We teach self-steering boats in an indoor pool and plan a 4 m × 2 m canal boat.
We need its quarter-scale trial version: an unmanned surface boat with thrusters that docks itself and couples to its sisters.

1. Quantity: six a year. The maker is a model-making workshop with a printer bed of 250 mm square and no means of making hull moulds.
2. Cost: aim for €4,500 a boat in parts and outside work, without our computer.
3. Size and mass: at most 1,200 × 600 × 550 mm, and 13 kg without payload, so that one person can launch it.
4. Movement: ahead, astern, sideways and turning on the spot. The software sends a new demand five times a second. Thrust ahead at least 40 N.
5. Payload: 3 kg of instruments on top, with the deck's top still 20 mm above still water.
6. Running time: 3 hours of slow manoeuvring per charge.
7. Docks: floating, set to the boat's height, with pairs of 20 mm balls on pins, 300 mm apart, and an infrared lamp at each ball.
   - Both ends of the boat must couple, from 25 mm off line.
   - The stern must tow a sister boat at full thrust by our tow frame, which carries the same balls, release on command, and report that the ball is home.
   - The bow need only moor against 10 N, and must leave without help.
8. Camera: forward-looking, at least 200 mm above the deck, with spare fixing points up to 280 mm.
9. Handling: 50 N fore and aft at the top of the camera's support, and 100 N of a leaning hand on the outermost point at either end.
10. Electronics: our computer (115 × 111 × 36 mm, 19 V, 20 W, five USB leads), satellite position, motion sensing and a wireless link.
11. Water: fresh, with splashes on deck. Electronics in the hull stay dry. The hull opens without tools, and its status lamps show when it is closed.
12. Safety: one blow of the hand stops all drives.

# The design

## What the boat must push, carry and survive

Two thrusters push ahead. At 23 N each they give 46 N ahead, and at 18 N each 36 N astern. A tow therefore puts 23 N on each of two stern sockets, or 46 N on one if the other hangs slack. The hand load is larger: 100 N at the lip of a docking funnel. A push of 50 N at the top of a 300 mm post makes 15 N·m at its foot.

## Four decisions that fix the layout

| Choice | Taken | Also weighed | Why it loses |
|---|---|---|---|
| Thrust in all directions | Four fixed reversible thrusters: two along the sides, two across the ends | Two swivelling pods | A quarter turn at a servo's 324°/s takes 0.28 s, longer than the 0.2 s between demands |
| Thruster seats | On hull sides sloped at 45° | On upright sides | 198 + 55 + 48 mm from the centreline makes the boat 602 mm wide |
| Hull | Printed sections under a glass skin | One glass moulding | It needs a mould that six boats a year do not repay |
| Bow latch | Sprung claws that the ball works | Servo latches at all four places | Two more servos, cam disks and cages for a 10 N mooring |

The end thrusters stand 412 mm from the middle, so one ahead and one astern turn the boat with (23 + 18) × 0.412 = 17 N·m.

## A hull in sixteen pieces

The hull is 848 × 396 mm at the sheer and 88 mm deep, with a floor of 248 × 700 mm. Each millimetre of draught widens the waterline by 2 mm. At 62 mm it displaces 14.7 litres, which carries the boat at its estimated 11.5 kg and 3 kg of payload. The deck's top lies 94 mm above the hull's bottom, so about 32 mm of freeboard is left. A hull 8 mm shallower would leave 26 mm on an even keel, but only 19 mm at the stern with all the payload 90 mm aft of the middle. At 62 mm of draught the waterline is 372 mm wide, and the metacentre lies some 240 mm above the centre of buoyancy, so a load on the hatch does not capsize the boat.

Eight sections would fit the printer, but their seams would run along both centrelines, through all four thruster pads. Three strakes with five sections along each side keep the pads whole. There are four floor panels, two middles, four sides, two ends and four corners; the longest is 208 mm. Conical studs locate the seams, and ribs give them bonding area. Glass and epoxy, 1 mm thick, seal the 3 mm printed wall.

## Thrusters and their heat

The thrusters are bought whole: flooded 130 W brushless units with no shaft seal to wear. Moving 23 N of thrust through the propeller's annulus of 3,280 mm² would need about 43 W in theory without a nozzle, and less with one. The shaft gives 0.2 N·m × 419 rad/s = 84 W. Plastic bushes run in the water, and a collar takes reverse thrust.

The thrust line lies 55 mm off the hull and the bracket's two M4 screws 114 mm apart, so thrust pulls on one of them with only 23 × 55 / 114 = 11 N. The screws enter closed inserts, potted through the skin, so no screw opens a path for water.

The speed controllers sit on an aluminium plate bonded to the floor. Its 0.023 m² over 4 mm of plastic passes about 1.1 W/K, so 12 W warm it by 11 K.

## Catching a 20 mm ball

Each funnel has a mouth of 80 mm, a throat of 22 mm and a depth of 80 mm. A ball that is 30 mm off line still enters whole. Four hooded photodiodes on each stern funnel read the dock's lamp, since the camera looks forward.

**Stern.** A servo turns a disk with three spiral slots, and three cupped arms close 7 mm round the ball. The pull goes from the heads into the funnel's plate. The ball bears at a radius of 6.2 mm on the cups' front edge, which also pushes each arm outward with 23 / 3 × 0.79 = 6 N. The cam moves 5 mm per radian, so three arms ask 0.09 N·m of the servo without any help from friction, or 0.18 N·m with the whole tow on one socket. It is rated at 0.54 N·m and closes in 80 / 324 = 0.25 s. A light beam behind the heads goes dark when the ball is home.

**Bow.** The ball turns three notched claws, and a sprung acetal ball throws each past a crest to either stop. At a friction of 0.25, I estimate 8 N to enter and 9 N to leave. Thrust gives 23 and 18 N per socket.

**Into the hull.** A hand on the lip pulls on the two foot screws with 100 × 76 / 12 = 633 N together. The plate is 6 mm thick and about 50 mm wide net at its waist, so it sees 7,900 / 300 = 26 MPa. The screws come up through knees bonded to the hull, and through the deck, so the acrylic is squeezed and not bent. Their heads are outside the hull, and a latch comes off without opening it.

## A deck that opens by hand

The deck is a ring of 6 mm acrylic, about 1.4 kg; aluminium of that thickness would weigh 3.2 kg. A clear hatch shows the status lamps. It seats on a 10 mm rim and squeezes 4 mm foam into a 2.5 mm groove. Twelve half-moon clamps turn by hand, and O-rings under them hold their setting.

## The camera frame

Slotted 15 mm beams give fixing points along their whole length. The 500 mm rails spread the push of 50 N: with a rigid rail and deck the worst rail screw gets about 27 N, and more as they flex. Two steel tee plates hold each post. If they carried everything, the stress at their hole would be 50 × 292 / 97 = 151 MPa.

## Who makes what at six a year

| Pieces | Material | Process | What it asks of the shape |
|---|---|---|---|
| Hull sections, knees, clamps | PETG | Filament printing | Flat base, 45° slopes |
| Hull skin | Glass cloth, epoxy | Laid over the upturned hull | No undercut |
| Deck, hatch rim | Acrylic | Routing | One set-up |
| Hatch | Acrylic | Laser | Flat outline |
| Funnels, guide housings, arms, cages, hoods, brackets, button housing | PA12 | Powder printing, bought in | Openings for powder and water |
| Claws and bodies | Resin | Resin printing | Open forks that drain |
| Cam disks | Acetal | Milling | Slots from one side |
| Beams | Aluminium 6063-T6 | Sawn, drilled | Stock section |
| Tee plates, camera brackets | Stainless steel 304 | Laser, one bend at most | Constant 1.5 mm |
| Equipment tray | ABS | Routing | Flat |

## Power, leads and the stop

The pack of four cells, 14.8 V and 15 Ah, holds 222 Wh. Using 80% over 3 hours gives 59 W: 32 for electronics and 27 for thrusters, about 3 N from each. Three cells of 11.1 V would give only 46 × (11.1 / 12)² = 39 N ahead. Four give 16.8 V when full, so all that they feed, but for the motors, takes 18 V. The microcontroller reads the pack's voltage and holds the motors to 12 V: 12 / 16.8 = 71% of full drive with a full pack, and 81% at 14.8 V. A converter feeds the computer with 19 V. Leads from the deck enter through split grommets in notches of the rim, and thruster cables through potted glands. The stop button stands on top of the port camera post, 381 mm above the deck, where no other part reaches; it opens the relays that feed thrusters and servos. On the deck its centre would lie only 15 mm behind a bow latch, with no room for an open hand. Its housing sits over the post's end, so that a blow from above goes straight down the post; the frame has to be tested under it. The model that follows lacks the splash protection of camera and Wi-Fi adapter, and may not be released until that is put right.

## Order of building and service

1. Bond the sections, lay the skin, drill it and pot the inserts.
2. Fit thrusters, glands, heat plate and the loaded tray.
3. Dress the deck with rim, hatch and clamps, screw it down, and bond the knees.
4. Slide on the side frames, then add crossbar, camera and stop button.
5. Bolt the finished latches on from below, plug in the harness and fix the aerials on the hatch.

## Check against the brief

| Need | Verdict |
|---|---|
| Six a year, 250 mm bed | Met: longest section 210 mm with its studs |
| €4,500 | Not costed; served by bought thrusters, no mould and only two servo latches; parts and outside work have to be priced before release |
| Size | Met: 1,042 × 500 × 539 mm; 11 mm of height are left |
| 13 kg | Not shown: 11.5 kg is an estimate, yet deck, hatch, rim, hull if printed solid, skin, thrusters, battery, computer and tray come to 1.4 + 1.5 + 0.5 + 2.8 + 0.7 + 1.0 + 1.3 + 0.5 + 0.4 = 10.1 kg, and sockets, frame and aerials add 1.8 kg, before wiring and small parts; a full weight list is needed, and a sparse filling in the hull's thick edge if it passes 13 kg; to be weighed |
| 40 N ahead, all directions | Directions met; thrust met by the thrusters' 12 V rating, 2 × 23 = 46 N, since the pack's 14.8 V can feed them their full 12 V; to be tested with it |
| Five demands a second | To be tested: nothing has to swivel, but reversal takes time |
| 3 kg, 20 mm freeboard | Met by calculation only with the load shared evenly round the antenna: about 32 mm on an even keel. Elsewhere not shown: about 19 + 8 − 2 = 25 mm at the stern if all 3 kg stand 90 mm aft of the middle, where the 8 mm are the taller hull and the 2 mm its 0.5 kg; each kilogram above the estimated mass would take 3 mm, so a 13 kg boat keeps only about 20 mm there. With all 3 kg 200 mm ahead of the middle the bow sinks by 7 × 200 / 90 = 16 mm and keeps 16 mm, a miss; the heel under a load to one side has to be worked out, and the permitted area marked on the hatch |
| 3 hours | Met at 27 W of average thrust; to be tested |
| Coupling from 25 mm off line | Met by geometry, 30 mm; sliding home to be tested |
| Stern tow, release, report | Tow and report met by calculation; release under load to be tested |
| Bow mooring 10 N, leaves alone | To be tested; about 18 N for the pair |
| Camera height, fixing points | Met: lens at 245 mm, slots up to 300 mm, where the button's housing begins |
| 50 N on the frame | To be tested: the slot nuts may slip |
| 100 N on a funnel | To be tested: pull on the foot inserts |
| Computer and sensors | Room, supply and five USB leads met; the air's temperature in the closed hull to be tested |
| Dry hull, no tools, lamps visible | Hand opening and clear hatch met; sealing to be tested; splashes on deck missed by camera and Wi-Fi adapter; the stern latches' lasers and photoresistors have no stated sealing and need potted backs |
| Stop | Circuit met, and room for the hand, since no other part reaches the button's height; the frame to be tested under the blow |

These weak spots remain, and those that miss the brief stay open:

- The bow latch depends on friction; above about 0.38 the boat may not free itself. It has to be measured wet, and a softer detent spring fitted if it comes near that. The claws stand out so that a thumb can open them.
- The bow must not take a tow.
- The hatch lifts away only after the Wi-Fi plug is pulled and the satellite antenna is taken off its pad.
- Camera and Wi-Fi adapter sit above the deck with plain USB plugs, open to splashes. Both need splash-proof cases with sealed lead entries, the Wi-Fi adapter's with a sealed plug that a hand can pull to free the hatch; the cases' effect on heat and radio range has to be tested.
- The side thrusters stand 9 mm beyond the deck, and all four hang 64 mm below the hull's floor, so the boat needs a cradle ashore.
- Under a clear hatch, strong sun heats the electronics; outdoors the boat needs shade.

design.py (build123d, millimetres) builds the pieces and their assembly, and ends with product, the parts list, where each made piece names the folder of its shop programs. Its other words: bodies: what moves as one, the first standing still; joins: how the copies of a body hold; joints: a tree, each at 0 in the pose drawn; stops: copies that meet at the end of a range; followers: pushed along until they touch; springs: their two ends; cables: drawn only; order: each copy with the way it comes from, and how far; show: about six seconds of the product at work; pushed: stays until it is moved on; yearly: how many are made in a year; spec: the ratings, loads, sizes and flows of such a product; drives: what moves each axis; tools: tool points with their payload; balances: it walks, flies, swims or balances. Part 1 of 3:

FILE: design.py
"""Quarter-scale Roboat: a holonomic surface boat with four thrusters and four docking sockets. The bow points to -y."""

from functools import cache
from math import cos, degrees, atan2, pi, radians, sin, sqrt, tan

from build123d import *


# Deck
DECK_L, DECK_W, DECK_T, DECK_R = 900, 450, 6, 50
DECK_Z = 158  # its top, above the nozzles' lowest point
SIDE_ROW_X, SIDE_PITCH, SIDE_SCREWS = 188, 41.6, 19
END_ROW_Y, END_PITCH, END_SCREWS = 414, 43, 8
CORNER_SCREW = (180, 406)
ACCESSORY_PITCH, ACCESSORY_Y = 50, 433
M3_CLEAR, M4_CLEAR, M4_CLOSE, M3_SINK, LEAD_IN = 3.4, 4.5, 4.2, 6.8, 0.3
DECK_SCREW_HOLE, TRAY_SCREW_HOLE = 5.5, 4  # they take up the scatter of the bonded hull
MAIN_SWITCH_AT, MAIN_SWITCH_HOLE = (-172, -272), 6.2
VENT_AT, VENT_HOLE = (-140, -392), 12.2  # it passes the 0.16 l/min of a hold that warms 20 K in 10 minutes at 0.28 kPa

# Hull, from the deck's underside
HULL_L, HULL_W, HULL_R, HULL_DEPTH = 848, 396, 30, 88
SHEER, BILGE_R = 14, 20  # an upright band, then sides at 45 degrees
SKIN, WALL, RIB_H, RIB_T, GUNWALE = 1, 3, 8, 3, 18
KEEL_HALF, MIDDLE_HALF, END_SEAM = 2 * END_PITCH, 2.5 * SIDE_PITCH, 7.5 * SIDE_PITCH  # seams lie between screws
FLOOR_L = END_SEAM / 2
TRAY_BOSS_X = 70
STUD_D, STUD_H, STUD_PLAY = 7, 2, 0.1  # conical studs and sockets locate each seam
KEEL_STUD_X, BILGE_STUD_IN, SHEER_STUD, FLOOR_STUD_Y = 40, 14, (10, 6), FLOOR_L / 3
SEAT_DEPTH, PAD_T = 65, 14  # thruster seats on the slope
HULL_INSERT_D, HULL_INSERT_L, HULL_INSERT_THREAD, HULL_INSERT_HOLE = 7, 11, 9.5, 7.2  # closed at its end, and potted through the skin
HULL_INSERT_FLANGE = (11, 0.5)
KNEE_W, KNEE_T, KNEE_H, KNEE_HOLE = 70, 23, 32, 5  # under each socket, from the flange to the hull's slope
PENETRATOR_AT, PENETRATOR_HOLE, PENETRATOR_WALL = (52, 36), 10.2, 8  # along the hull and up the slope from a seat
CELLS = {  # x0, x1, y0, y1 of each kind of section
    "corner": (KEEL_HALF, HULL_W / 2, END_SEAM, HULL_L / 2),
    "end": (-KEEL_HALF, KEEL_HALF, END_SEAM, HULL_L / 2),
    "side": (KEEL_HALF, HULL_W / 2, MIDDLE_HALF, END_SEAM),
    "middle": (KEEL_HALF, HULL_W / 2, -MIDDLE_HALF, MIDDLE_HALF),
}

# Hatch
HATCH_L, HATCH_W, HATCH_T, HATCH_R = 776, 326, 5, 75  # extruded sheet, within 0.25
RIM_W, RIM_H = 22, 10  # faced, within 0.1
GROOVE_W, GROOVE_DEPTH, GASKET_W, GASKET_T = 12, 2.5, 6, 4  # the foam is squeezed 37% at the clamps and 27% between them
PORT_W, PORT_FLOOR, PORT_Z, LEAD_D = 4, 2.5, 5, 3.2  # open notches, so that a lead is laid in with its plugs on
PORT_POCKET = (7, 11, 2.5)  # along the rim, across it, corner radius
GROMMET_W, GROMMET_T, GROMMET_BORE, GROMMET_SLIT = 7.9, 6, 2.8, 0.3  # squeezed 11% by its pocket
TIE_W, TIE_MOUNT = 2.5, 12.5
SIDE_PORTS_Y, STERN_PORTS_X = (-200, 0, 250), (-58, -42, 42, 58)
STOP_PORT_Y = -229  # on the port side, between two deck screws
CLAMP_L, CLAMP_BULGE, CLAMP_T, CLAMP_POST_D = 35, 18, 7, 10
CLAMP_PITCH, CLAMP_END_X, CLAMP_OFF = 207, 83, CLAMP_POST_D / 2 + 0.4
CLAMP_CORD, CLAMP_FLOAT = 2.5, 2  # each post rides on a soft O-ring, whose friction keeps the setting and whose 0.5 of squeeze covers the stack's scatter
CLAMP_FLAT, CLAMP_RAMP = 30, 10  # the jaw is flat so far to each side, then rises at this slope: 20 N at its tip draws the hatch down
CLAMP_ANGLES = (-71, -81, 87, 130, -107, -114, -108, 52, 0, 190, 110, -100)  # the way that each half-moon bulges

# Thruster, a T100 that is bought whole: z along the axis from the nozzle's mouth to the tail, y toward its bracket
NOZZLE_R, NOZZLE_BORE_R, NOZZLE_L = 48, 39, 44
HUB_R, NOSE_Z, BASE_Z, TAIL_Z = 20, -33, -8, 67
PROP_R, PROP_PITCH, BLADE_Z, BLADES = 38, 60, 20, 3
PAD_Y, PAD_Z, PAD_PCD = 49, 27, 19  # T100 foot: four M3 on a 19 circle
BRACKET_L, BRACKET_W, BRACKET_T, BRACKET_HOLES, BRACKET_TIP_T = 132, 42, 6, 114, 4
THRUSTER_MID = (NOSE_Z + TAIL_Z) / 2
STRUT_TIP_R, STRUT_SCREW_Z, STRUT_SCREW_R = 43.5, 7.5, 47.7
WEB_Z, TUBE_D, TUBE_END = -3, 7.7, 19
BUSH_D, BUSH_L, BUSH_FLANGE, END_FLOAT = 5.5, 4, 0.75, 0.15  # the seat has the bush's own size, so that the journal keeps 0.08 of play
SHAFT_D, SHAFT_L, JOURNAL_D, SHAFT_SEAT_D, SHAFT_NECK_D = 4, 36, 3.92, 4.01, 3.2
STATOR_Z, STATOR_L, STATOR_R, STATOR_BORE = 6.5, 11, 11.7, 8
ROTOR_R, ROTOR_END, ROTOR_SCREW_R, PROP_END = 15.75, 25.5, 8, 28.5
COLLAR_L, NOSE_SCREW_X, NOSE_SCREW_Z, LEAD_Y = 5, 13.5, -13, 11.5
COLLAR_Z = WEB_Z - BUSH_FLANGE - END_FLOAT - COLLAR_L / 2
ROTOR_BOSS_Z = TUBE_END + BUSH_FLANGE + END_FLOAT
SHAFT_Z = ROTOR_END - SHAFT_L
SHAFT_NECK_W, SHAFT_SEAT_L, SHAFT_CHAMFER = 3.2, 5, 0.4

# Docking sockets: z along the axis from the plate's back into the boat, y up
LATCH_X, LATCH_Y, LATCH_H = 150, 439, 61
MOUTH_R, CONE_DEPTH, FUNNEL_L, FUNNEL_WALL, THROAT_R = 40, 80, 76, 1.3, 11
PLATE_R, PLATE_T, FOOT_L, FOOT_H = 40, 6, 25, 11
PLATE_SCREWS = [(-29, 15), (29, 15), (-12, -31), (12, -31)]
NUT_BOSS, NUT_BOSS_H, NUT_Z = 10, 2, -5  # hexagon bosses hold their nuts
DIODE_R, DIODE_HOLE = 29, 5.3
DIODE_Z, HOOD_W, HOOD_L = -35, 9, 8  # each lens lies 1 behind the face on which the ball slides
TAPE_FROM, TAPE_TO, TAPE_T = -22, -62, 0.8
SOCKET_R = 10.3  # takes the dock's ball stud of 20
THROAT_EASE, GUIDE_LEAD = 0.5, 4  # the throat's back edge is eased, and the guides behind it have a lead-in
KEY_W, KEY_H, KEY_FROM, KEY_TO = 9.5, 4, 30.5, 37
THIRDS = (0, 120, 240)

# Stern sockets, closed by a servo
ARM_Z, HEAD_FRONT, HEAD_REAR, HEAD_BACK, STEM_D, STEM_END = 9.1, 8.8, 6.7, 13, 9.6, 33
GUIDE_RIB = 3  # three ribs between the arms keep the ball within 0.7 of the axis
PEG_D, PEG_FOOT_D, PEG_R, ARM_STROKE, CAM_TURN = 5, 8, 16.5, 7, 80
HOUSING_L, CAGE_END, LIP = 21, 35, 2
DISK_R, DISK_T, DISK_Z, SLOT_W, SLOT_CHAMFER, DISK_BORE = 28.5, 5, 21.5, 5.3, 0.5, 6
HORN_R, HORN_T, HORN_SCREW_R = 9.5, 3, 7.5
SERVO_L, SERVO_W, SERVO_H, SERVO_SHAFT, SERVO_TAB = 40, 20, 39, 10, 2.5
HORN_Z = DISK_Z + DISK_T
SERVO_TOP, TAB_Z = HORN_Z + 6, HORN_Z + 15  # a standard servo's case and tabs, from the face of its horn
SERVO_END = SERVO_TOP + SERVO_H
SERVO_SCREWS = [(x, SERVO_L / 2 - SERVO_SHAFT + y) for x in (-5, 5) for y in (-24, 24)]  # standard servo, 48 x 10
GATE_Z, GATE_D, OPTIC_X, LASER_L, PHOTORESISTOR_L = 16.8, 1.6, 26, 14, 12  # the beam crosses the axis behind the heads, dark for the ball's last 1.7

# Bow sockets: snap catches that moor the boat and that it works by its own thrust; a tow goes on the stern sockets.
# A sprung ball rides over a crest on each claw and throws it to either stop. At a friction of 0.25 the dock's ball goes in with 8 N
# and comes out with 9, against 23 N of thrust a socket ahead and 18 astern. In leaving it turns a claw 19 degrees, 6 past the crest.
CLAW_R, CLAW_T, CLAW_PIVOT_R, CLAW_Z, FORK_W = 21, 5, 25.5, 36, 14
BODY_R, BODY_T, BODY_L = 38, 6, 52
CLAW_TURN, STOP_PIN_D, STOP_PIN_R, STOP_PIN_ANGLE = 30, 2.5, 13, 285
CREST, CREST_R, OPEN_FLANK, SHUT_FLANK, FLANK_L = 17, 1.5, 32, 38, 5.6  # from the open stop; the flanks meet the ball at 31 degrees at most
DETENT_D, DETENT_FLOOR = 6, 1
SPRING_D, SPRING_WIRE, SPRING_COILS, SPRING_FREE = 5.5, 0.45, 8, 17
OPEN_REST = (CLAW_R * cos(radians(OPEN_FLANK)) + DETENT_D / 2) / cos(radians(OPEN_FLANK - CREST))  # from the pivot to the detent ball
DETENT_Z = CLAW_Z - OPEN_REST
SPRING_FITTED = round(DETENT_Z - DETENT_FLOOR - sqrt((DETENT_D / 2) ** 2 - (SPRING_D / 2 - SPRING_WIRE) ** 2), 2)

# Gantry of 15 x 15 beams whose slots take ISO 4032 M3 nuts
BEAM, BEAM_LIP, BEAM_BORE, BEAM_CORNER_BORE = 15, 1.1, 2.5, 5.15
RAIL_L, POST_L, CROSSBAR_L = 500, 300, 500
RAIL_X, RAIL_FROM, POST_Y, CROSSBAR_Z = (DECK_W - BEAM) / 2, -400, -370, 225
RAIL_SCREWS_Y = (-350, -150, 50)
POST_SCREW_HOLE, POST_SCREW_SINK = 3.2, (6, 5.1)  # an M3 bears on the rail's core and goes up into the post's, clear of the deck
POST_THREAD = 12  # at both ends
BUTTON_W, BUTTON_H, BUTTON_FLOOR, BUTTON_TOP_T = 27, 40, 6, 4  # the stop button's housing, on the port post
STOP_SWITCH_H, STOP_SWITCH_HOLE = 26, 16.2
SHEET_T, TEE_ARM = 1.5, 15
CUBE_BORE, CUBE_EYE, CUBE_WALL = 6.5, 5, 2
CAMERA_W, CAMERA_H, CAMERA_T, CAMERA_Y, CAMERA_Z = 50, 22, 8, -12, 4
PLUG_L, USB_PITCH, USB_SOCKETS, USB_Z, USB_DEPTH = 32, 17, 5, 12, 9.5
ANGLE_W, ANGLE_H, ANGLES_X, ANGLE_HOLES_Z = 14, 36, (-21, 9), (12, 23)

# Aerials on the hatch
GROUND_PLANE_D, GROUND_PLANE_T, GROUND_PLANE_Y = 124, 2, 6
WIFI_AT, WIFI_ANGLE = (-44, 152), -30
WIFI_L, WIFI_W, WIFI_TAIL_W, WIFI_H, WIFI_FLOOR = 82, 40, 20, 15, 4

# Equipment on the tray
VOLTS = 14.8
TRAY_L, TRAY_W, TRAY_T, TRAY_Y, TRAY_NOTCH = 582, 220, 3, -47, (116, 24)
COMPUTER_AT, COMPUTER, COMPUTER_HOLES = (0, -278), (115, 111, 36), 95  # 54 is free before its sockets
CONVERTER_AT, CONVERTER_HOLES = (62, -135), 62
IMU_AT, IMU, IMU_HOLES = (0, -30), (37, 36, 16), 28
RECEIVER_AT, RECEIVER, RECEIVER_HOLES = (-54, -58), (46, 27, 16), 36
SENSOR_SOCKET_Z, SMA_D, SMA_L = 10, 6.35, 9  # SMA jack, 1/4-36
BATTERY_AT, BATTERY, STRAP_X, STRAP_W, STRAP_T = (0, 39), (170, 68, 54), 42, 20, 1.5
XT60_PITCH = 7.2
# The spreader is bonded to the hull's floor: 0.023 m2 through 4 mm of plastic pass 1.1 W/K to the water, so 12 W warm it by 11 K
SPREADER_Y, SPREADER, SPREADER_T = 1.5 * FLOOR_L, (162, 146, 5), 2
ESC_X, ESC_Y, ESC = (-45, -15, 15, 45), 264, (24, 46, 9)
BOARD_T, STANDOFF_L, BOARD_MARGIN = 1.6, 12, 5
POWER_AT, POWER_BOARD = (-14, 158), (130, 120)
CONTROL_AT, CONTROL_BOARD = (-50, -126), (110, 84)
POWER_PLUGS = {
    "battery": (0, -48), "esc 1": (-48, 51), "esc 2": (-22, 51), "esc 3": (22, 51), "esc 4": (48, 51),
    "converter": (-47, -42), "control": (-47, -52), "servos": (-56, 0), "stop": (0, 50),
}
CONTROL_PLUGS = {
    "servos": (-46, 20), "control": (-31, 23), "esc 1": (-36, 35), "esc 2": (-26, 35), "esc 3": (-16, 35), "esc 4": (-6, 35),
    "servo 1": (6, 35), "servo 2": (19, 35), "sensors 1": (41, 25), "sensors 2": (41, 15), "usb": (0, -43),
}

UP = (Align.CENTER, Align.CENTER, Align.MIN)
CUT = Mode.SUBTRACT
X, Y, Z = Vector(1, 0, 0), Vector(0, 1, 0), Vector(0, 0, 1)
BOTH = (-1, 1)


def row(pitch, count):
    return [pitch * (k - (count - 1) / 2) for k in range(count)]


def polar(r, angle):
    return (r * cos(radians(angle)), r * sin(radians(angle)))


def pair(at, apart):
    return [(at[0] + s * apart / 2, at[1]) for s in BOTH]


def board_holes(size, at=(0, 0)):
    return [(at[0] + s * (size[0] / 2 - BOARD_MARGIN), at[1] + t * (size[1] / 2 - BOARD_MARGIN)) for s in BOTH for t in BOTH]


def hatch_outline(inset):
    """Width, length and corner radius at a distance inside the hatch's edge."""
    return HATCH_W - 2 * inset, HATCH_L - 2 * inset, HATCH_R - inset


# Hole patterns
DECK_SCREWS = [
    *[(s * SIDE_ROW_X, y) for s in BOTH for y in row(SIDE_PITCH, SIDE_SCREWS)],
    *[(x, s * END_ROW_Y) for s in BOTH for x in row(END_PITCH, END_SCREWS)],
    *[(s * CORNER_SCREW[0], t * CORNER_SCREW[1]) for s in BOTH for t in BOTH],
]
SIDE_HOLES = [(s * RAIL_X, y) for s in BOTH for y in row(ACCESSORY_PITCH, 17)]
END_HOLES = [(x, s * ACCESSORY_Y) for s in BOTH for x in row(ACCESSORY_PITCH, 8)]
POSTS_AT = pair((0, POST_Y), 2 * RAIL_X)
CLAMP_PIVOTS = [
    *[(s * (HATCH_W / 2 + CLAMP_OFF), y) for s in BOTH for y in row(CLAMP_PITCH, 4)],
    *[(t * CLAMP_END_X, s * (HATCH_L / 2 + CLAMP_OFF)) for s in BOTH for t in BOTH],
]
PORTS = [  # in the middle of the rim, y outward
    *[Pos((RIM_W - HATCH_W) / 2, y) * Rot(0, 0, 90) for y in SIDE_PORTS_Y],
    *[Pos(x, (HATCH_L - RIM_W) / 2) for x in STERN_PORTS_X],
    Pos((HATCH_W - RIM_W) / 2, STOP_PORT_Y) * Rot(0, 0, -90),
]
PAD_SCREWS = [(x, PAD_Z + z) for x, z in (polar(PAD_PCD / 2, a) for a in (0, 90, 180, 270))]
FOOT_SCREWS = [(s * ACCESSORY_PITCH / 2, LATCH_Y - ACCESSORY_Y) for s in BOTH]
TRAY_SCREWS = [(s * TRAY_BOSS_X, y) for y in row(FLOOR_L, 4) for s in BOTH]
STANDOFFS = board_holes(POWER_BOARD, POWER_AT) + board_holes(CONTROL_BOARD, CONTROL_AT)
EQUIPMENT_HOLES = [
    *pair(COMPUTER_AT, COMPUTER_HOLES), *pair(CONVERTER_AT, CONVERTER_HOLES), *pair(IMU_AT, IMU_HOLES),
    *pair(RECEIVER_AT, RECEIVER_HOLES), *STANDOFFS,
]
STRAP_SLOT = (STRAP_W + 5, 5)
STRAP_SLOTS = [(s * STRAP_X, BATTERY_AT[1] + t * (BATTERY[1] + STRAP_SLOT[1]) / 2) for s in BOTH for t in BOTH]
TEE_HOLES = [(-TEE_ARM, 0), (0, 0), (TEE_ARM, 0), (0, TEE_ARM), (0, 2 * TEE_ARM)]
TEE_OUTLINE = [(s * x, y) for s in (1, -1) for x, y in [(TEE_ARM + 7, -7), (TEE_ARM + 7, 7), (7, 7), (7, 2 * TEE_ARM + 8)][::s]]
CAM_SLOTS = [  # start, middle and end of each slot; the pegs stand at the outer ends
    [polar(PEG_R + ARM_STROKE * (1 - f), 90 + a - CAM_TURN * f) for f in (0, 0.5, 1)] for a in THIRDS
]
BEAM_SLOT = [(7.1, 7.5), (1.6, 7.5), (1.6, 7.5 - BEAM_LIP), (2.85, 7.5 - BEAM_LIP), (2.85, 3.8), (1.5, 2.4)]
BEAM_SIDE = BEAM_SLOT + [(-x, y) for x, y in reversed(BEAM_SLOT)]
BEAM_OUTLINE = [(c * x - s * y, s * x + c * y) for c, s in ((1, 0), (0, 1), (-1, 0), (0, -1)) for x, y in BEAM_SIDE]
BEAM_BORES = [(0, 0), *[(s * BEAM_CORNER_BORE, t * BEAM_CORNER_BORE) for s in BOTH for t in BOTH]]
STUD_Z = SKIN + (WALL + RIB_H) / 2 - HULL_DEPTH


# Features that many pieces share


def facing(at, way):
    """A place whose z points that way."""
    return Location(Plane(origin=at, z_dir=way))


def outline(points, plane=Plane.XZ):
    with BuildSketch(plane) as sketch:
        with BuildLine():
            Polyline(*points, close=True)
        make_face()
    return sketch.sketch


def rounded(width, length, radius, plane=Plane.XY):
    with BuildSketch(plane) as sketch:
        RectangleRounded(width, length, radius)
    return sketch.sketch


def foil(plane, chord, thickness, angle=0):
    with BuildSketch(plane) as sketch:
        Ellipse(chord / 2, thickness / 2, rotation=angle)
    return sketch.sketch


def block(xs, ys, zs, mode=Mode.ADD):
    with Locations((xs[0], ys[0], zs[0])):
        Box(xs[1] - xs[0], ys[1] - ys[0], zs[1] - zs[0], align=Align.MIN, mode=mode)


def boss(d, length, at=(0, 0, 0), way=Z, mode=Mode.ADD):
    with Locations(facing(at, way)):
        Cylinder(d / 2, length, align=UP, mode=mode)


def bore(d, depth, at=(0, 0, 0), way=Z):
    boss(d, depth, at, way, CUT)


def seat(d, depth, at=(0, 0, 0), way=Z):
    """A bore with a lead-in at its mouth."""
    with Locations(facing(at, way)):
        Cone(d / 2 + LEAD_IN, d / 2, LEAD_IN, align=UP, mode=CUT)
    bore(d, depth, at, way)


def countersink(d, head, depth, at, way):
    with Locations(facing(at, way)):
        Cone(head / 2, d / 2, (head - d) / 2, align=UP, mode=CUT)
    bore(d, depth, at, way)
    bore(head, 2, at, -way)


def about(width):
    return (-width / 2, width / 2)


# Hull

SEAT = Location(Plane(origin=(HULL_W / 2 + SHEER - SEAT_DEPTH, 0, -SEAT_DEPTH), x_dir=-Y, z_dir=Z - X))
SEATS = [Rot(0, 0, 90 * k) * Pos(k % 2 * (HULL_L - HULL_W) / 2, 0, 0) * SEAT for k in range(4)]  # z into the hull, y up the slope


@cache
def tub(inset):
    """The hull's form at a distance inside its skin."""
    width, length, radius = HULL_W - 2 * inset, HULL_L - 2 * inset, HULL_R - inset
    knuckle, floor = inset * tan(pi / 8) - SHEER, inset - HULL_DEPTH
    run = 2 * (knuckle - floor)
    sheer = rounded(width, length, radius, Plane.XY.offset(knuckle))
    with BuildPart() as form:
        loft([rounded(width - run, length - run, radius, Plane.XY.offset(floor)), sheer], ruled=True)
        fillet(form.edges().group_by(Axis.Z)[0], BILGE_R - inset)
        extrude(sheer, amount=-knuckle)
    return form.part


@cache
def hold(inset):
    """The room inside the gunwale, less the pads behind the thruster seats."""
    with BuildPart() as room:
        add(tub(inset))
        extrude(rounded(HULL_W - 2 * GUNWALE, HULL_L - 2 * GUNWALE, HULL_R - GUNWALE), amount=-HULL_DEPTH, mode=Mode.INTERSECT)
        for place in SEATS:
            extrude(rounded(BRACKET_L + 10, BRACKET_W - 14, 12, Plane(place)), amount=PAD_T, mode=CUT)
            with Locations(place):
                bore(22, PENETRATOR_WALL, (*PENETRATOR_AT, 0))
    return room.part


def cell_centre(kind):
    x0, x1, y0, y1 = CELLS[kind]
    return Pos((x0 + x1) / 2, (y0 + y1) / 2, 0)


def seam_stud(at, out, male):
    """A stud on a seam's face, which looks toward out, or the socket for one."""
    play = 0 if male else STUD_PLAY
    with Locations(facing(at, out if male else -out)):
        Cone(STUD_D / 2 + play, STUD_D / 2 - STUD_H, STUD_H + play, align=UP, mode=Mode.ADD if male else CUT)


def side_seam(y, out, male):
    """One stud at the bilge and one at the sheer."""
    return [((KEEL_HALF + BILGE_STUD_IN, y, STUD_Z), out, male), ((HULL_W / 2 - SHEER_STUD[0], y, -SHEER_STUD[1]), out, male)]


def end_seam(x, out, male):
    return [((x, END_SEAM + BILGE_STUD_IN, STUD_Z), out, male), ((x, HULL_L / 2 - SHEER_STUD[0], -SHEER_STUD[1]), out, male)]


def keel_seam(*ys):
    return [((KEEL_HALF, y, STUD_Z), -X, True) for y in ys]


def hull_section(kind, studs):
    """One printed section, with a bonding rib along each seam."""
    x0, x1, y0, y1 = CELLS[kind]
    home = cell_centre(kind).inverse()
    with BuildPart() as bay:
        block(about(x1 - x0 - 2 * RIB_T), about(y1 - y0 - 2 * RIB_T), (-HULL_DEPTH, 1))
        add(home * hold(SKIN + WALL), mode=Mode.INTERSECT)
    with BuildPart() as section:
        block(about(x1 - x0), about(y1 - y0), (-HULL_DEPTH, 1))
        add(home * tub(SKIN), mode=Mode.INTERSECT)
        add(bay.part, mode=CUT)
        add(home * hold(SKIN + WALL + RIB_H), mode=CUT)
        with Locations(*[home * Pos(x, y) for x, y in DECK_SCREWS if x0 < x < x1 and y0 < y < y1]):
            bore(3.3, 11.5, way=-Z)
        if kind in ("middle", "end"):
            with Locations(home * SEATS[kind == "end"]):
                for s in BOTH:
                    bore(HULL_INSERT_HOLE, HULL_INSERT_L + 0.5, (s * BRACKET_HOLES / 2, 0, 0))
                bore(PENETRATOR_HOLE, PAD_T, (*PENETRATOR_AT, 0))
        with Locations(home):
            for stud in studs:
                seam_stud(*stud)
    return section.part


def make_hull_corner_right():
    return hull_section("corner", end_seam(KEEL_HALF, -X, True) + side_seam(END_SEAM, -Y, False))


def make_hull_corner_left():
    with BuildPart() as corner:
        add(hull_section("corner", end_seam(KEEL_HALF, -X, True) + side_seam(END_SEAM, -Y, True)))
        mirror(about=Plane.YZ, mode=Mode.REPLACE)
    return corner.part


def make_hull_end():
    across = [((s * KEEL_STUD_X, END_SEAM, STUD_Z), -Y, s < 0) for s in BOTH]
    return hull_section("end", across + end_seam(KEEL_HALF, X, False) + end_seam(-KEEL_HALF, -X, False))


def make_hull_side():
    along = keel_seam(FLOOR_L / 2 + FLOOR_STUD_Y, 1.5 * FLOOR_L + FLOOR_STUD_Y)
    return hull_section("side", along + side_seam(END_SEAM, Y, True) + side_seam(MIDDLE_HALF, -Y, False))


def make_hull_middle():
    along = keel_seam(*about(FLOOR_L - 2 * FLOOR_STUD_Y))
    return hull_section("middle", along + side_seam(MIDDLE_HALF, Y, True) + side_seam(-MIDDLE_HALF, -Y, False))


def make_hull_floor():
    with BuildPart() as floor:
        Box(2 * KEEL_HALF, FLOOR_L, WALL + RIB_H, align=UP)
        extrude(rounded(2 * (KEEL_HALF - RIB_T), FLOOR_L - 2 * RIB_T, 4, Plane.XY.offset(WALL)), amount=RIB_H, mode=CUT)
        with Locations(*pair((0, 0), 2 * TRAY_BOSS_X)):
            boss(9, WALL + RIB_H)
            bore(2.3, RIB_H, (0, 0, WALL))
        with Locations((0, 0, (WALL + RIB_H) / 2)):
            for s in BOTH:
                for t in BOTH:
                    seam_stud((s * KEEL_STUD_X, t * FLOOR_L / 2, 0), Y * t, s == t)
                    seam_stud((s * KEEL_HALF, t * FLOOR_STUD_Y, 0), X * s, False)
    return floor.part


def make_hull_skin():
    with BuildPart() as skin:
        add(tub(0))
        add(tub(SKIN), mode=CUT)
        with Locations(*SEATS):
            for s in BOTH:
                bore(HULL_INSERT_HOLE, SKIN + 2, (s * BRACKET_HOLES / 2, 0, -1))
            bore(PENETRATOR_HOLE, SKIN + 2, (*PENETRATOR_AT, -1))
    return skin.part


def make_hull_insert():
    """Its flange is bedded on the skin and covers the cut edge; two grooves key it in the epoxy."""
    with BuildPart() as insert:
        boss(HULL_INSERT_D, HULL_INSERT_L)
        chamfer(insert.edges().sort_by(Axis.Z)[-1], 0.5)
        for z in (3, 7):
            revolve(outline([(HULL_INSERT_D / 2 - deep, z + up) for deep, up in ((0, 0), (0.4, 0), (0.4, 1.5), (0, 1.5))]), mode=CUT)
        boss(*HULL_INSERT_FLANGE, way=-Z)
        bore(4, 2 * HULL_INSERT_THREAD, (0, 0, HULL_INSERT_THREAD), -Z)
    return insert.part


def make_knee_right():
    """Takes a socket's foot screws, so that the deck is only squeezed and the hull bears the docking loads. Its origin lies between them"""
    toe = LATCH_Y + PLATE_T - ACCESSORY_Y
    with BuildPart() as knee:
        side = [(-34, 0), (toe, 0), (toe, -5), (5, -KNEE_T), (-6, -KNEE_T), (-15, -KNEE_H), (-34, -KNEE_H)]
        extrude(outline(side, Plane.YZ), amount=KNEE_W / 2, both=True)
        add(Pos(-LATCH_X, -ACCESSORY_Y) * tub(0), mode=CUT)
        for x, _ in FOOT_SCREWS:
            seat(KNEE_HOLE, KNEE_T, (x, 0, -KNEE_T))
    return knee.part


def make_knee_left():
    with BuildPart() as knee:
        add(make_knee_right())
        mirror(about=Plane.YZ, mode=Mode.REPLACE)
    return knee.part


# Deck and hatch


def make_deck():
    with BuildPart() as deck:
        with BuildSketch():
            RectangleRounded(DECK_W, DECK_L, DECK_R)
            RectangleRounded(*hatch_outline(RIM_W), mode=CUT)
            for d, places in (
                (DECK_SCREW_HOLE, DECK_SCREWS), (M4_CLEAR, END_HOLES), (M4_CLOSE, CLAMP_PIVOTS),
                (M3_CLEAR, SIDE_HOLES), (MAIN_SWITCH_HOLE, [MAIN_SWITCH_AT]), (VENT_HOLE, [VENT_AT]),
            ):
                with Locations(*places):
                    Circle(d / 2, mode=CUT)
        extrude(amount=-DECK_T)
    return deck.part


def rim_band(width, z=0):
    """A loop of this width along the middle of the rim."""
    with BuildSketch(Plane.XY.offset(z)) as band:
        RectangleRounded(*hatch_outline((RIM_W - width) / 2))
        RectangleRounded(*hatch_outline((RIM_W + width) / 2), mode=CUT)
    return band.sketch


def make_hatch_rim():
    with BuildPart() as rim:
        extrude(rim_band(RIM_W), amount=RIM_H)
        extrude(rim_band(GROOVE_W, RIM_H), amount=-GROOVE_DEPTH, mode=CUT)
        with BuildSketch(Plane.XY.offset(PORT_FLOOR)):
            with Locations(*PORTS):
                RectangleRounded(*PORT_POCKET)
                Rectangle(PORT_W, RIM_W)
        extrude(amount=RIM_H, mode=CUT)
    return rim.part


def make_gasket():
    with BuildPart() as gasket:
        extrude(rim_band(GASKET_W), amount=GASKET_T)
    return gasket.part


def make_hatch():
    with BuildPart() as hatch:
        extrude(rounded(*hatch_outline(0)), amount=HATCH_T)
    return hatch.part


def make_clamp():
    under = RIM_H + HATCH_T
    with BuildPart() as clamp:
        with BuildSketch(Plane.XY.offset(under)) as moon:
            with BuildLine():
                ThreePointArc((2, -CLAMP_L / 2 - 0.5), (CLAMP_BULGE, 0), (2, CLAMP_L / 2 + 0.5))
                Line((2, CLAMP_L / 2 + 0.5), (2, -CLAMP_L / 2 - 0.5))
            make_face()
            fillet(moon.vertices(), 2.2)
        extrude(amount=CLAMP_T)
        chamfer(clamp.edges().group_by(Axis.Z)[-1], 0.5)
        for s in BOTH:  # a ramp from each tip rides up on the hatch and presses it down
            with Locations(Pos(0, 0, under) * Rot(0, 0, s * (CLAMP_FLAT + 90)) * Rot(0, -CLAMP_RAMP, 0)):
                block((0, CLAMP_L), about(2 * CLAMP_L), (-CLAMP_T, 0), CUT)
        boss(CLAMP_POST_D, under + CLAMP_T - CLAMP_FLOAT, (0, 0, CLAMP_FLOAT))
        seat(4.3, under + CLAMP_T, (0, 0, under + CLAMP_T), -Z)
    return clamp.part


def make_grommet():
    """Split rubber block; the gasket runs over its top, and its pocket squeezes the slit shut."""
    high = RIM_H - GROOVE_DEPTH - PORT_FLOOR
    with BuildPart() as grommet:
        with BuildSketch():
            Rectangle(GROMMET_W, high)
            Circle(GROMMET_BORE / 2, mode=CUT)
            Rectangle(GROMMET_SLIT, high, align=(Align.CENTER, Align.MIN), mode=CUT)
        extrude(amount=GROMMET_T)
    return grommet.part


def make_cable_tie():
    """Ties a lead to a mount inside the hatchway, and takes the pull off its plug"""
    drop = PORT_Z - PORT_FLOOR + TIE_MOUNT / 2
    with BuildPart() as tie:
        with BuildSketch(Plane.XY.offset(1)):
            with Locations((0, -drop / 2)):
                SlotCenterToCenter(drop, LEAD_D + 2, rotation=90)
                SlotCenterToCenter(drop, LEAD_D, rotation=90, mode=CUT)
        extrude(amount=TIE_W)
        with Locations((0, -drop)):
            Box(TIE_MOUNT, TIE_MOUNT, 1, align=UP)
            Box(7, 4, 4.5, align=UP)
    return tie.part


def make_stop_switch():
    """A mushroom button on an M16 x 1 bush, with a potted lead."""
    with BuildPart() as switch:
        revolve(outline([(0, -20), (8, -20), (8, 0), (11, 0), (11, 10), (7, 10), (7, 18), (14, 18), (14, STOP_SWITCH_H), (0, STOP_SWITCH_H)]))
        fillet(switch.edges().filter_by(GeomType.CIRCLE).sort_by(Axis.Z)[-1], 5)
    return switch.part


def make_vent():
    with BuildPart() as vent:
        extrude(hexagon(17), amount=3)
        boss(16, 7)
        chamfer(vent.edges().sort_by(Axis.Z)[-1], 1)
        boss(12, 10, way=-Z)
        bore(7, 14, (0, 0, -10))
        with PolarLocations(8, 6):
            block(about(3), about(4), (3.5, 5), CUT)
    return vent.part


def make_main_switch():
    with BuildPart() as switch:
        block(about(8), about(13), (-DECK_T - 10, -DECK_T))
        for s in BOTH:
            block(about(2), (s * 3 - 0.4, s * 3 + 0.4), (-DECK_T - 14, -DECK_T - 10))
        revolve(outline([(0, -DECK_T), (3, -DECK_T), (3, 3.5), (1.3, 3.5), (1.7, 14), (1, 15), (0, 15)]))
    return switch.part


# Thruster


def make_nozzle():
    with BuildPart() as nozzle:
        with BuildSketch(Plane.XZ):
            with BuildLine():
                ThreePointArc((NOZZLE_BORE_R, 13), (40.5, 6), (44.5, 0.5))
                ThreePointArc((44.5, 0.5), (46.8, 0.3), (NOZZLE_R, 2.5))
                Polyline((NOZZLE_R, 2.5), (NOZZLE_R, 14), (45.7, 20), (45.7, NOZZLE_L - 1), (45, NOZZLE_L), (43.5, NOZZLE_L))
                ThreePointArc((43.5, NOZZLE_L), (40.2, 38.5), (NOZZLE_BORE_R, 32))
                Line((NOZZLE_BORE_R, 32), (NOZZLE_BORE_R, 13))
            make_face()
        revolve()
        with BuildSketch(Plane.XZ):  # tail cone
            with BuildLine():
                Polyline((0, 55), (10, 50), (HUB_R - 2.5, 38), (HUB_R - 2.5, PROP_END + 1), (HUB_R, PROP_END + 1), (HUB_R, 38))
                ThreePointArc((HUB_R, 38), (13.5, 54.5), (1, TAIL_Z))
                Polyline((1, TAIL_Z), (0, TAIL_Z), (0, 55))
            make_face()
        revolve()
        for angle in (45, 135, 225, 315):
            out = Vector(*polar(1, angle))
            loft([foil(Plane(out * r + Z * z, Z, out), 11, 3) for r, z in ((HUB_R - 2, 37), (43, 35.5))])
        with BuildSketch(Plane.XZ.offset(-PAD_Y)) as pad:
            with Locations((0, PAD_Z)):
                RectangleRounded(25, 25, 6, rotation=45)
            with Locations((0, 13)):
                SlotOverall(23, 15, rotation=90)
        extrude(pad.sketch, amount=6)
        for x, z in PAD_SCREWS:
            seat(4, 7, (x, PAD_Y, z), -Y)
        block(about(10), (PAD_Z - 5, PAD_Z + 5), (PAD_Y - 0.5, PAD_Y), CUT)
        bore(5.2, 2, (0, STRUT_SCREW_R, STRUT_SCREW_Z), Y)
        with Locations(*[Rot(0, 0, a) for a in (0, 180, 270)]):  # flats round the screws
            block((STRUT_SCREW_R, NOZZLE_R + 1), about(12), (2.5, 13), CUT)
        with PolarLocations(0, 4):
            block((NOZZLE_BORE_R - 2, STRUT_TIP_R), about(8.4), (-1, 13), CUT)
            countersink(2.7, 5.2, 6, (STRUT_SCREW_R + 0.1, 0, STRUT_SCREW_Z), -X)
    return nozzle.part


def make_motor_base():
    with BuildPart() as base:
        revolve(outline([
            (2.3, WEB_Z), (6.3, WEB_Z), (6.3, BASE_Z), (8, BASE_Z), (8, WEB_Z), (HUB_R - 2.5, WEB_Z), (HUB_R - 2.5, BASE_Z), (HUB_R, BASE_Z),
            (HUB_R, 6), (HUB_R - 2.5, 6), (HUB_R - 2.5, 0.5), (5, 0.5), (5, STATOR_Z), (TUBE_D / 2, STATOR_Z), (TUBE_D / 2, TUBE_END - 0.3),
            (TUBE_D / 2 - 0.3, TUBE_END), (2.3, TUBE_END)]))
        block((3, 4.7), about(1.7), (STATOR_Z, STATOR_Z + 4))  # key for the stator
        for angle in (0, 90, 180, 270):
            out = Vector(*polar(1, angle))
            loft([foil(Plane(out * r + Z * z, Z, out), chord, 4.4) for r, z, chord in ((HUB_R - 1, -1.2, 13), (40, 7.5, 8))])
        with PolarLocations(0, 4):
            block((NOZZLE_BORE_R, STRUT_TIP_R), about(8), (2.5, 13))
            boss(5.6, 7, (33, 0, STRUT_SCREW_Z), X)
            bore(2.5, 9, (STRUT_TIP_R, 0, STRUT_SCREW_Z), -X)
        with Locations(*pair((0, 0), 2 * NOSE_SCREW_X)):
            boss(8.6, 11, (0, 0, BASE_Z))
            bore(2.9, 9.5, (0, 0, BASE_Z))
        seat(BUSH_D, TUBE_END - WEB_Z, (0, 0, WEB_Z))
        seat(BUSH_D, BUSH_L, (0, 0, TUBE_END), -Z)
        bore(6.4, 4, (0, LEAD_Y, WEB_Z))
        with Locations(Rot(0, 0, 225)):  # lets water in, and the key reach the collar's set screw
            block((5, HUB_R + 1), about(4), (BASE_Z, COLLAR_Z + 2), CUT)
    return base.part


def make_nose_cone():
    with BuildPart() as cone:
        with BuildSketch(Plane.XZ):
            with BuildLine():
                ThreePointArc((HUB_R, BASE_Z - 2), (14, -23.5), (1, NOSE_Z))
                Polyline((1, NOSE_Z), (0, NOSE_Z), (0, -26), (8.5, -21), (8.5, BASE_Z), (HUB_R, BASE_Z), (HUB_R, BASE_Z - 2))
            make_face()
        revolve()
        with Locations(*pair((0, 0), 2 * NOSE_SCREW_X)):
            bore(3.2, 6, (0, 0, BASE_Z), -Z)
            bore(6.2, 20, (0, 0, NOSE_SCREW_Z), -Z)
        with BuildSketch(Plane.XZ):  # cable way
            with Locations((0, BASE_Z)):
                SlotOverall(30, 7, rotation=90)
        extrude(amount=-HUB_R, mode=CUT)
    return cone.part


def make_propeller_right():
    stations = ((HUB_R - 3.5, 17, 3), (26, 23, 2.6), (33, 25, 2.2), (PROP_R + 0.5, 22, 1.8))  # radius, chord, thickness
    with BuildPart() as blade:
        loft([foil(Plane((r, 0, BLADE_Z), Y, X), chord, thick, degrees(atan2(PROP_PITCH, 2 * pi * r))) for r, chord, thick in stations])
        boss(2 * PROP_R, PROP_END, mode=Mode.INTERSECT)
    with BuildPart() as propeller:
        boss(2 * HUB_R, PROP_END - 7, (0, 0, 7))
        with PolarLocations(0, BLADES, 30):
            add(blade.part)
        revolve(outline([(0, 7), (ROTOR_R + 0.7, 7), (ROTOR_R + 0.2, 7.5), (ROTOR_R + 0.2, ROTOR_END), (0, ROTOR_END)]), mode=CUT)
        for s in BOTH:
            countersink(M3_CLEAR, M3_SINK, 4, (s * ROTOR_SCREW_R, 0, PROP_END), -Z)
    return propeller.part


def make_propeller_left():
    with BuildPart() as propeller:
        add(make_propeller_right())
        mirror(about=Plane.YZ, mode=Mode.REPLACE)
    return propeller.part


def make_thruster_bracket():
    """Lies on the hull with z = 0, its length along x, the thruster's nose toward +x."""
    with BuildPart() as bracket:
        with BuildSketch() as plan:
            with BuildLine():
                for s in BOTH:
                    ThreePointArc((-BRACKET_L / 2, s * 8), (0, s * BRACKET_W / 2), (BRACKET_L / 2, s * 8))
                    Line((s * BRACKET_L / 2, -8), (s * BRACKET_L / 2, 8))
            make_face()
            fillet(plan.vertices(), 9)
        extrude(amount=-BRACKET_T)
        for s in BOTH:
            extrude(outline([(s * 28, -BRACKET_T), (s * 70, 0.8 - BRACKET_TIP_T), (s * 70, -BRACKET_T)]), amount=BRACKET_W, both=True, mode=CUT)
            countersink(M4_CLEAR, 9, BRACKET_T, (s * BRACKET_HOLES / 2, 0, -BRACKET_TIP_T), Z)
            bore(HULL_INSERT_FLANGE[0] + 1, HULL_INSERT_FLANGE[1], (s * BRACKET_HOLES / 2, 0, 0), -Z)
        for x, y, length, width in ((-37, 0, 20, 18), (18, -8, 18, 12), (18, 8, 18, 12), (39, -6, 18, 8), (39, 6, 18, 8)):
            extrude(rounded(length, width, 3, Plane((x, y, 0))), amount=-2.5, mode=CUT)
        for x, z in PAD_SCREWS:
            countersink(M3_CLEAR, M3_SINK, BRACKET_T, (THRUSTER_MID - z, x, 0), -Z)
    return bracket.part


def make_shaft():
    neck = COLLAR_Z - SHAFT_Z
    with BuildPart() as shaft:
        revolve(outline([
            (0, 0), (JOURNAL_D / 2, 0), (JOURNAL_D / 2, neck - SHAFT_NECK_W / 2), (SHAFT_NECK_D / 2, neck - SHAFT_NECK_W / 2),
            (SHAFT_NECK_D / 2, neck + SHAFT_NECK_W / 2), (JOURNAL_D / 2, neck + SHAFT_NECK_W / 2), (JOURNAL_D / 2, SHAFT_L - SHAFT_SEAT_L),
            (SHAFT_SEAT_D / 2, SHAFT_L - SHAFT_SEAT_L), (SHAFT_SEAT_D / 2, SHAFT_L), (0, SHAFT_L)]))
        ends = shaft.edges().filter_by(GeomType.CIRCLE).sort_by(Axis.Z)
        chamfer([ends[0], ends[-1]], SHAFT_CHAMFER)
    return shaft.part


def make_stator():
    with BuildPart() as stator:
        boss(2 * STATOR_R, STATOR_L)
        chamfer(stator.edges().filter_by(GeomType.CIRCLE), 0.8)
        with PolarLocations(STATOR_R, 9):
            bore(2, STATOR_L)
        bore(STATOR_BORE, STATOR_L)
        block((0, 5), about(2), (0, STATOR_L), CUT)
    return stator.part


def make_rotor():
    with BuildPart() as rotor:
        revolve(outline([
            (SHAFT_D / 2, ROTOR_BOSS_Z), (4.5, ROTOR_BOSS_Z), (4.5, ROTOR_END - 3.5), (ROTOR_R - 1.2, ROTOR_END - 3.5),
            (ROTOR_R - 1.2, 7), (ROTOR_R, 7), (ROTOR_R, ROTOR_END), (SHAFT_D / 2, ROTOR_END)]))
        with PolarLocations(0, 12):  # magnets
            block((STATOR_R + 0.6, ROTOR_R - 1), about(5), (7, STATOR_Z + STATOR_L))
        with Locations(*pair((0, 0), 2 * ROTOR_SCREW_R)):
            bore(3, 3.5, (0, 0, ROTOR_END), -Z)
    return rotor.part


def make_bush():
    with BuildPart() as bush:
        boss(9.5, BUSH_FLANGE)
        boss(BUSH_D, BUSH_L - BUSH_FLANGE, way=-Z)
        bore(SHAFT_D, BUSH_L, (0, 0, BUSH_FLANGE), -Z)
    return bush.part


def make_collar():
    with BuildPart() as collar:
        Cylinder(5, COLLAR_L)
        Hole(SHAFT_D / 2)
        bore(3, 6, way=X)
    return collar.part


def make_penetrator():
    with BuildPart() as penetrator:
        with BuildSketch():
            RegularPolygon(8.5, 6, major_radius=False)
        extrude(amount=-6)
        boss(10, 16)
        revolve(outline([(5.4, 0), (7.5, 0), (7.5, -1.15), (5.4, -1.15)]), mode=CUT)
        Hole(2.6)
    return penetrator.part


# Docking sockets


def funnel_outside(z):
    """The cone's outer radius."""
    return MOUTH_R + FUNNEL_WALL - (z + PLATE_T + FUNNEL_L) * 0.34


def diode_holes():
    with PolarLocations(DIODE_R, 4):
        bore(DIODE_HOLE, 30, (0, 0, DIODE_Z), -Z)


def make_funnel():
    mouth = -PLATE_T - FUNNEL_L
    with BuildPart() as funnel:
        with BuildSketch():
            Circle(PLATE_R)
            Polygon((-PLATE_R, -LATCH_H), (PLATE_R, -LATCH_H), (PLATE_R, -44), (24, -26), (-24, -26), (-PLATE_R, -44), align=None)
        extrude(amount=-PLATE_T)
        with BuildSketch() as foot:
            with Locations((0, FOOT_H / 2 - LATCH_H)):
                Rectangle(2 * PLATE_R, FOOT_H)
            fillet(foot.vertices().group_by(Axis.Y)[-1], 9)
        extrude(amount=FOOT_L - PLATE_T)
        for s in BOTH:  # gussets
            extrude(outline([(FOOT_H - LATCH_H, 0), (-PLATE_R - 1, 0), (FOOT_H - LATCH_H, 18)], Plane.YZ.offset(s * 14)), amount=2, both=True)
        with BuildSketch(Plane.XZ) as horn:
            Polygon((0, mouth), (funnel_outside(mouth), mouth), (funnel_outside(-PLATE_T), -PLATE_T), (30, -PLATE_T), (30, 0), (0, 0), align=None)
            fillet(horn.vertices().sort_by_distance((funnel_outside(-PLATE_T), -PLATE_T))[0], 9)
        revolve()
        throat = [(THROAT_R, mouth + CONE_DEPTH), (THROAT_R, -3 * THROAT_EASE), (THROAT_R + THROAT_EASE, 0)]
        revolve(outline([(0, mouth), (MOUTH_R, mouth), *throat, (0, 0)]), mode=CUT)
        with PolarLocations(0, 3):  # keys locate either mechanism
            block(about(KEY_W), (KEY_FROM, KEY_TO), (0, KEY_H))
        chamfer(funnel.edges().group_by(Axis.Z)[-1], 2 * LEAD_IN)
        diode_holes()
        for across, floor, mode in ((NUT_BOSS, -PLATE_T, Mode.ADD), (5.5, NUT_Z, CUT)):
            with BuildSketch(Plane.XY.offset(floor)):
                with Locations(*PLATE_SCREWS):
                    RegularPolygon(across / 2, 6, major_radius=False)
            extrude(amount=-PLATE_T - NUT_BOSS_H - floor, mode=mode)
        with Locations(*PLATE_SCREWS):
            seat(M3_CLEAR, PLATE_T, way=-Z)
        for x, z in FOOT_SCREWS:
            seat(5, FOOT_H, (x, -LATCH_H, z), Y)
    return funnel.part


def make_sensor_tape():
    with BuildPart() as tape:
        revolve(outline([(funnel_outside(z) + t, z) for z, t in ((TAPE_FROM, 0), (TAPE_TO, 0), (TAPE_TO, TAPE_T), (TAPE_FROM, TAPE_T))]))
        diode_holes()
        with PolarLocations(0, 4):  # it makes way for the hoods
            block((0, PLATE_R), about(HOOD_W), (DIODE_Z - 1 - HOOD_L, DIODE_Z + 1), CUT)
    return tape.part


def make_diode_hood():
    """Straddles a photodiode on the cone's outside: it stops the diode's flange and shades its lens. Its origin is the flange's seat"""
    flange = DIODE_Z - 1
    with BuildPart() as hood:
        with BuildSketch():
            with Locations((-HOOD_W / 2, 0)):
                SlotCenterToCenter(HOOD_W, HOOD_W)
                SlotCenterToCenter(HOOD_W, 5.1, mode=CUT)
        extrude(amount=-HOOD_L)
        with Locations((-DIODE_R, 0, -HOOD_L)):
            Cone(funnel_outside(flange - HOOD_L), funnel_outside(flange), HOOD_L, align=UP, mode=CUT)
    return hood.part


def make_guide_housing():
    guide, room = STEM_D + 0.5, HEAD_BACK + ARM_STROKE
    with BuildPart() as housing:
        boss(2 * PLATE_R, HOUSING_L + LIP)
        seat(2 * (PLATE_R - LIP), LIP, (0, 0, HOUSING_L + LIP), -Z)
        corners = [Vector(s * (HEAD_BACK + 0.5), room).rotate(Axis.Z, a) for a in THIRDS for s in (1, -1)]
        extrude(outline(corners, Plane.XY), amount=2 * ARM_Z, mode=CUT)
        with PolarLocations(0, 3):
            bore(guide, PLATE_R, (0, 1, ARM_Z), Y)
            block(about(guide), (0, PLATE_R), (0, ARM_Z), CUT)
        with BuildSketch(Plane.XY.offset(ARM_Z)):  # ways for the pegs
            with PolarLocations(PEG_R + ARM_STROKE / 2, 3, 90):
                SlotOverall(ARM_STROKE + PEG_FOOT_D, PEG_FOOT_D + 0.5)
        extrude(amount=HOUSING_L, mode=CUT)
        bore(9, HOUSING_L)  # the ball seats here
        block(about(12), (-PLATE_R, 0), (4, 2 * ARM_Z), CUT)  # drain
        rib = [(THROAT_R + THROAT_EASE, 0), (OPTIC_X, 0), (OPTIC_X, 2 * ARM_Z), (SOCKET_R, 2 * ARM_Z), (SOCKET_R, GUIDE_LEAD)]
        for a in THIRDS:
            extrude(outline(rib, Plane.XZ.rotated((0, 0, a + 30))), amount=GUIDE_RIB / 2, both=True)
        with Locations(*[Rot(0, 0, s * 34) for s in BOTH]):
            block(about(17), (26, PLATE_R), (4, HOUSING_L - 4), CUT)
        block(about(18), (35, PLATE_R), (4, HOUSING_L - 4), CUT)  # window over the top arm
        for s in BOTH:
            bore(GATE_D, OPTIC_X, (0, 0, GATE_Z), X * s)
            bore(6.3, PLATE_R, (s * OPTIC_X, 0, GATE_Z), X * s)
        with Locations(*PLATE_SCREWS):
            bore(M3_CLEAR, HOUSING_L)
    return housing.part


def make_socket_arm():
    """Shut, with the ball's centre at the origin."""
    shoulder = DISK_Z - ARM_Z - 0.5
    with BuildPart() as arm:
        tip = (GUIDE_RIB / 2 + 0.3) / cos(pi / 6)
        edge = HEAD_BACK * tan(pi / 6) + tip
        head = [(0, tip), (HEAD_BACK, edge), (HEAD_BACK, HEAD_BACK), (-HEAD_BACK, HEAD_BACK), (-HEAD_BACK, edge)]
        extrude(outline(head, Plane.XY.offset(-HEAD_FRONT)), amount=HEAD_FRONT + HEAD_REAR)
        fillet(arm.edges().filter_by(Axis.Z).group_by(Axis.Y)[-1], 3)
        Sphere(SOCKET_R, rotation=(0, 0, -90), mode=CUT)
        Hole(6.2)  # room for the stud's neck to swing
        boss(STEM_D, STEM_END - HEAD_BACK, (0, HEAD_BACK, 0), Y)
        chamfer(arm.edges().sort_by(Axis.Y)[-1], 0.6)
        boss(PEG_FOOT_D, shoulder, (0, PEG_R, 0))
        boss(PEG_D, shoulder + DISK_T + 1, (0, PEG_R, 0))
        chamfer(arm.edges().sort_by(Axis.Z)[-1], 0.8)
    return arm.part


def make_cam_disk():
    with BuildPart() as disk:
        with BuildSketch():
            Circle(DISK_R)
            Circle(DISK_BORE / 2, mode=CUT)
            for points in CAM_SLOTS:
                SlotArc(Edge.make_three_point_arc(*points), SLOT_W, mode=CUT)
        extrude(amount=DISK_T)
        mouths = disk.faces().sort_by(Axis.Z)[0].inner_wires().sort_by(SortBy.LENGTH)[1:]
        chamfer(mouths.edges(), SLOT_CHAMFER)
        for s in BOTH:
            countersink(M3_CLEAR, M3_SINK, DISK_T, (s * HORN_SCREW_R, 0, 0), Z)
    return disk.part

def make_servo_cage():
    back, pilot, step = CAGE_END - 4, PLATE_R - LIP - 0.2, HOUSING_L + LIP + 0.2
    with BuildPart() as cage:
        revolve(outline([
            (pilot, HOUSING_L), (pilot, step), (PLATE_R, step), (PLATE_R, CAGE_END - 2), (PLATE_R - 2, CAGE_END), (0, CAGE_END),
            (0, back), (DISK_R + 0.8, back), (DISK_R + 0.8, HOUSING_L)]))
        with Locations(*[Rot(0, 0, s * a) for s in BOTH for a in (34, 115)]):
            block(about(17), (28, PLATE_R), (HOUSING_L + 3, CAGE_END), CUT)
        for _, y in SERVO_SCREWS[:2]:  # a pedestal under each tab
            extrude(rounded(SERVO_W - 2, 8, 2, Plane((0, y, back))), amount=TAB_Z - back)
        with Locations(*SERVO_SCREWS):
            seat(2.3, 8.5, (0, 0, TAB_Z), -Z)
        block(about(SERVO_W + 0.6), (-SERVO_SHAFT - 0.3, SERVO_L - SERVO_SHAFT + 0.3), (HORN_Z, TAB_Z), CUT)
        with GridLocations(38, 16, 2, 2):
            bore(8, 4, (0, 0, back))
        with Locations(*PLATE_SCREWS):
            bore(M3_CLEAR, CAGE_END)
            bore(6, 4, (0, 0, back))
    return cage.part


def make_servo():
    with BuildPart() as servo:
        middle = Plane((0, SERVO_L / 2 - SERVO_SHAFT, 0))
        extrude(rounded(SERVO_W, SERVO_L, 2, middle.offset(SERVO_TOP)), amount=SERVO_END - SERVO_TOP)
        fillet(servo.edges().group_by(Axis.Z)[-1], 1)
        extrude(rounded(SERVO_W - 1, 54, 2, middle.offset(TAB_Z)), amount=SERVO_TAB)
        with Locations(*SERVO_SCREWS):
            bore(M3_CLEAR, SERVO_TAB, (0, 0, TAB_Z))
        bore(6, 8, (0, 0, SERVO_TOP))
        boss(5, 3, (0, -SERVO_SHAFT, SERVO_END - 5), -Y)
    return servo.part


def make_servo_output():
    """The 25-tooth spline of 5.9 with its round horn, whose pilot centres the disk."""
    with BuildPart() as output:
        boss(5.9, SERVO_TOP + 8 - HORN_Z + 2, (0, 0, HORN_Z - 2))
        boss(2 * HORN_R + 1, HORN_T, (0, 0, HORN_Z))
        boss(9, SERVO_TOP - HORN_Z - 0.2, (0, 0, HORN_Z))
        with Locations(*pair((0, 0), 2 * HORN_SCREW_R)):
            bore(3, HORN_T, (0, 0, HORN_Z))
    return output.part


def make_photodiode():
    with BuildPart() as diode:
        boss(5, 8.6)
        fillet(diode.edges().sort_by(Axis.Z)[-1], 2.3)
        boss(5.8, 1)
        block(about(0.5), about(3), (-4, 0))
    return diode.part


def make_sensor_plug():
    with BuildPart() as plug:
        Box(26, 14, 10, align=UP)
        fillet(plug.edges().filter_by(Axis.X), 2)
        block(about(9), about(6), (10, 12))
    return plug.part


def make_claw_body():
    with BuildPart() as fork:
        with BuildSketch(Plane.YZ):
            Polygon((10, 0), (BODY_R - 1, 0), (BODY_R - 1, BODY_T), (CLAW_PIVOT_R + 7.9, CLAW_Z), (CLAW_PIVOT_R, CLAW_Z + 6), (10, CLAW_Z + 4), align=None)
            with Locations((CLAW_PIVOT_R, CLAW_Z)):
                Circle(8)
        extrude(amount=FORK_W / 2, both=True)
    pin_r, pin_z = polar(STOP_PIN_R, STOP_PIN_ANGLE)
    gap = CLAW_T + 0.6
    with BuildPart() as body:
        boss(2 * THROAT_R + 7, BODY_L)
        fillet(body.edges().sort_by(Axis.Z)[-1], 6)
        boss(2 * BODY_R, BODY_T)
        with PolarLocations(0, 3):
            add(fork.part)
        revolve(outline([(0, 0), (THROAT_R + THROAT_EASE, 0), (SOCKET_R, 2 * GUIDE_LEAD), (SOCKET_R, CLAW_Z + SOCKET_R), (0, CLAW_Z + SOCKET_R)]), mode=CUT)
        with PolarLocations(0, 3):
            bore(2 * CLAW_R + 0.8, gap, (-gap / 2, CLAW_PIVOT_R, CLAW_Z), X)
            for s in BOTH:
                seat(M4_CLOSE, FORK_W / 2, (s * FORK_W / 2, CLAW_PIVOT_R, CLAW_Z), X * -s)
                seat(STOP_PIN_D + 0.1, FORK_W / 2, (s * FORK_W / 2, CLAW_PIVOT_R + pin_r, CLAW_Z + pin_z), X * -s)
            bore(DETENT_D + 0.3, BODY_L, (0, CLAW_PIVOT_R, DETENT_FLOOR))  # blind, so that the claw keeps ball and spring in
            block(about(KEY_W + 0.5), (KEY_FROM - 0.3, BODY_R), (0, KEY_H + 0.2), CUT)
        with Locations(*PLATE_SCREWS):
            bore(M3_CLEAR, BODY_T)
    return body.part


def make_claw():
    """Open; x points away from the socket's axis, y into the boat."""
    play, crest, hollow = degrees(0.2 / STOP_PIN_R), polar(CLAW_R, 270 + CREST), DETENT_D + 0.6
    with BuildPart() as claw:
        with BuildSketch() as plan:
            Circle(CLAW_R)
            Circle(2.15, mode=CUT)
            for s, flank in ((-1, OPEN_FLANK), (1, SHUT_FLANK)):
                with Locations(Pos(*crest) * Rot(0, 0, 270 + CREST + s * (90 + flank)) * Pos(0, -s * hollow / 2)):
                    SlotCenterToCenter(2 * FLANK_L, hollow, mode=CUT)
            fillet(plan.vertices().sort_by_distance(crest)[0], CREST_R)
            way = [polar(STOP_PIN_R, STOP_PIN_ANGLE + a) for a in (play, CLAW_TURN / 2, CLAW_TURN - play)]
            SlotArc(Edge.make_three_point_arc(*way), STOP_PIN_D + 0.4, mode=CUT)
            with Locations(polar(13, 55)):
                Circle(1.25, mode=CUT)
        extrude(amount=CLAW_T / 2, both=True)
        with Locations(polar(CLAW_PIVOT_R, 180 + CLAW_TURN)):
            Sphere(SOCKET_R, rotation=(0, 0, 180), mode=CUT)
    return claw.part


def make_detent_spring():
    with BuildPart() as spring:
        boss(SPRING_D, SPRING_FITTED)
        bore(SPRING_D - 2 * SPRING_WIRE, SPRING_FITTED)
    return spring.part


def make_detent_ball():
    with BuildPart() as ball:
        Sphere(DETENT_D / 2)
    return ball.part
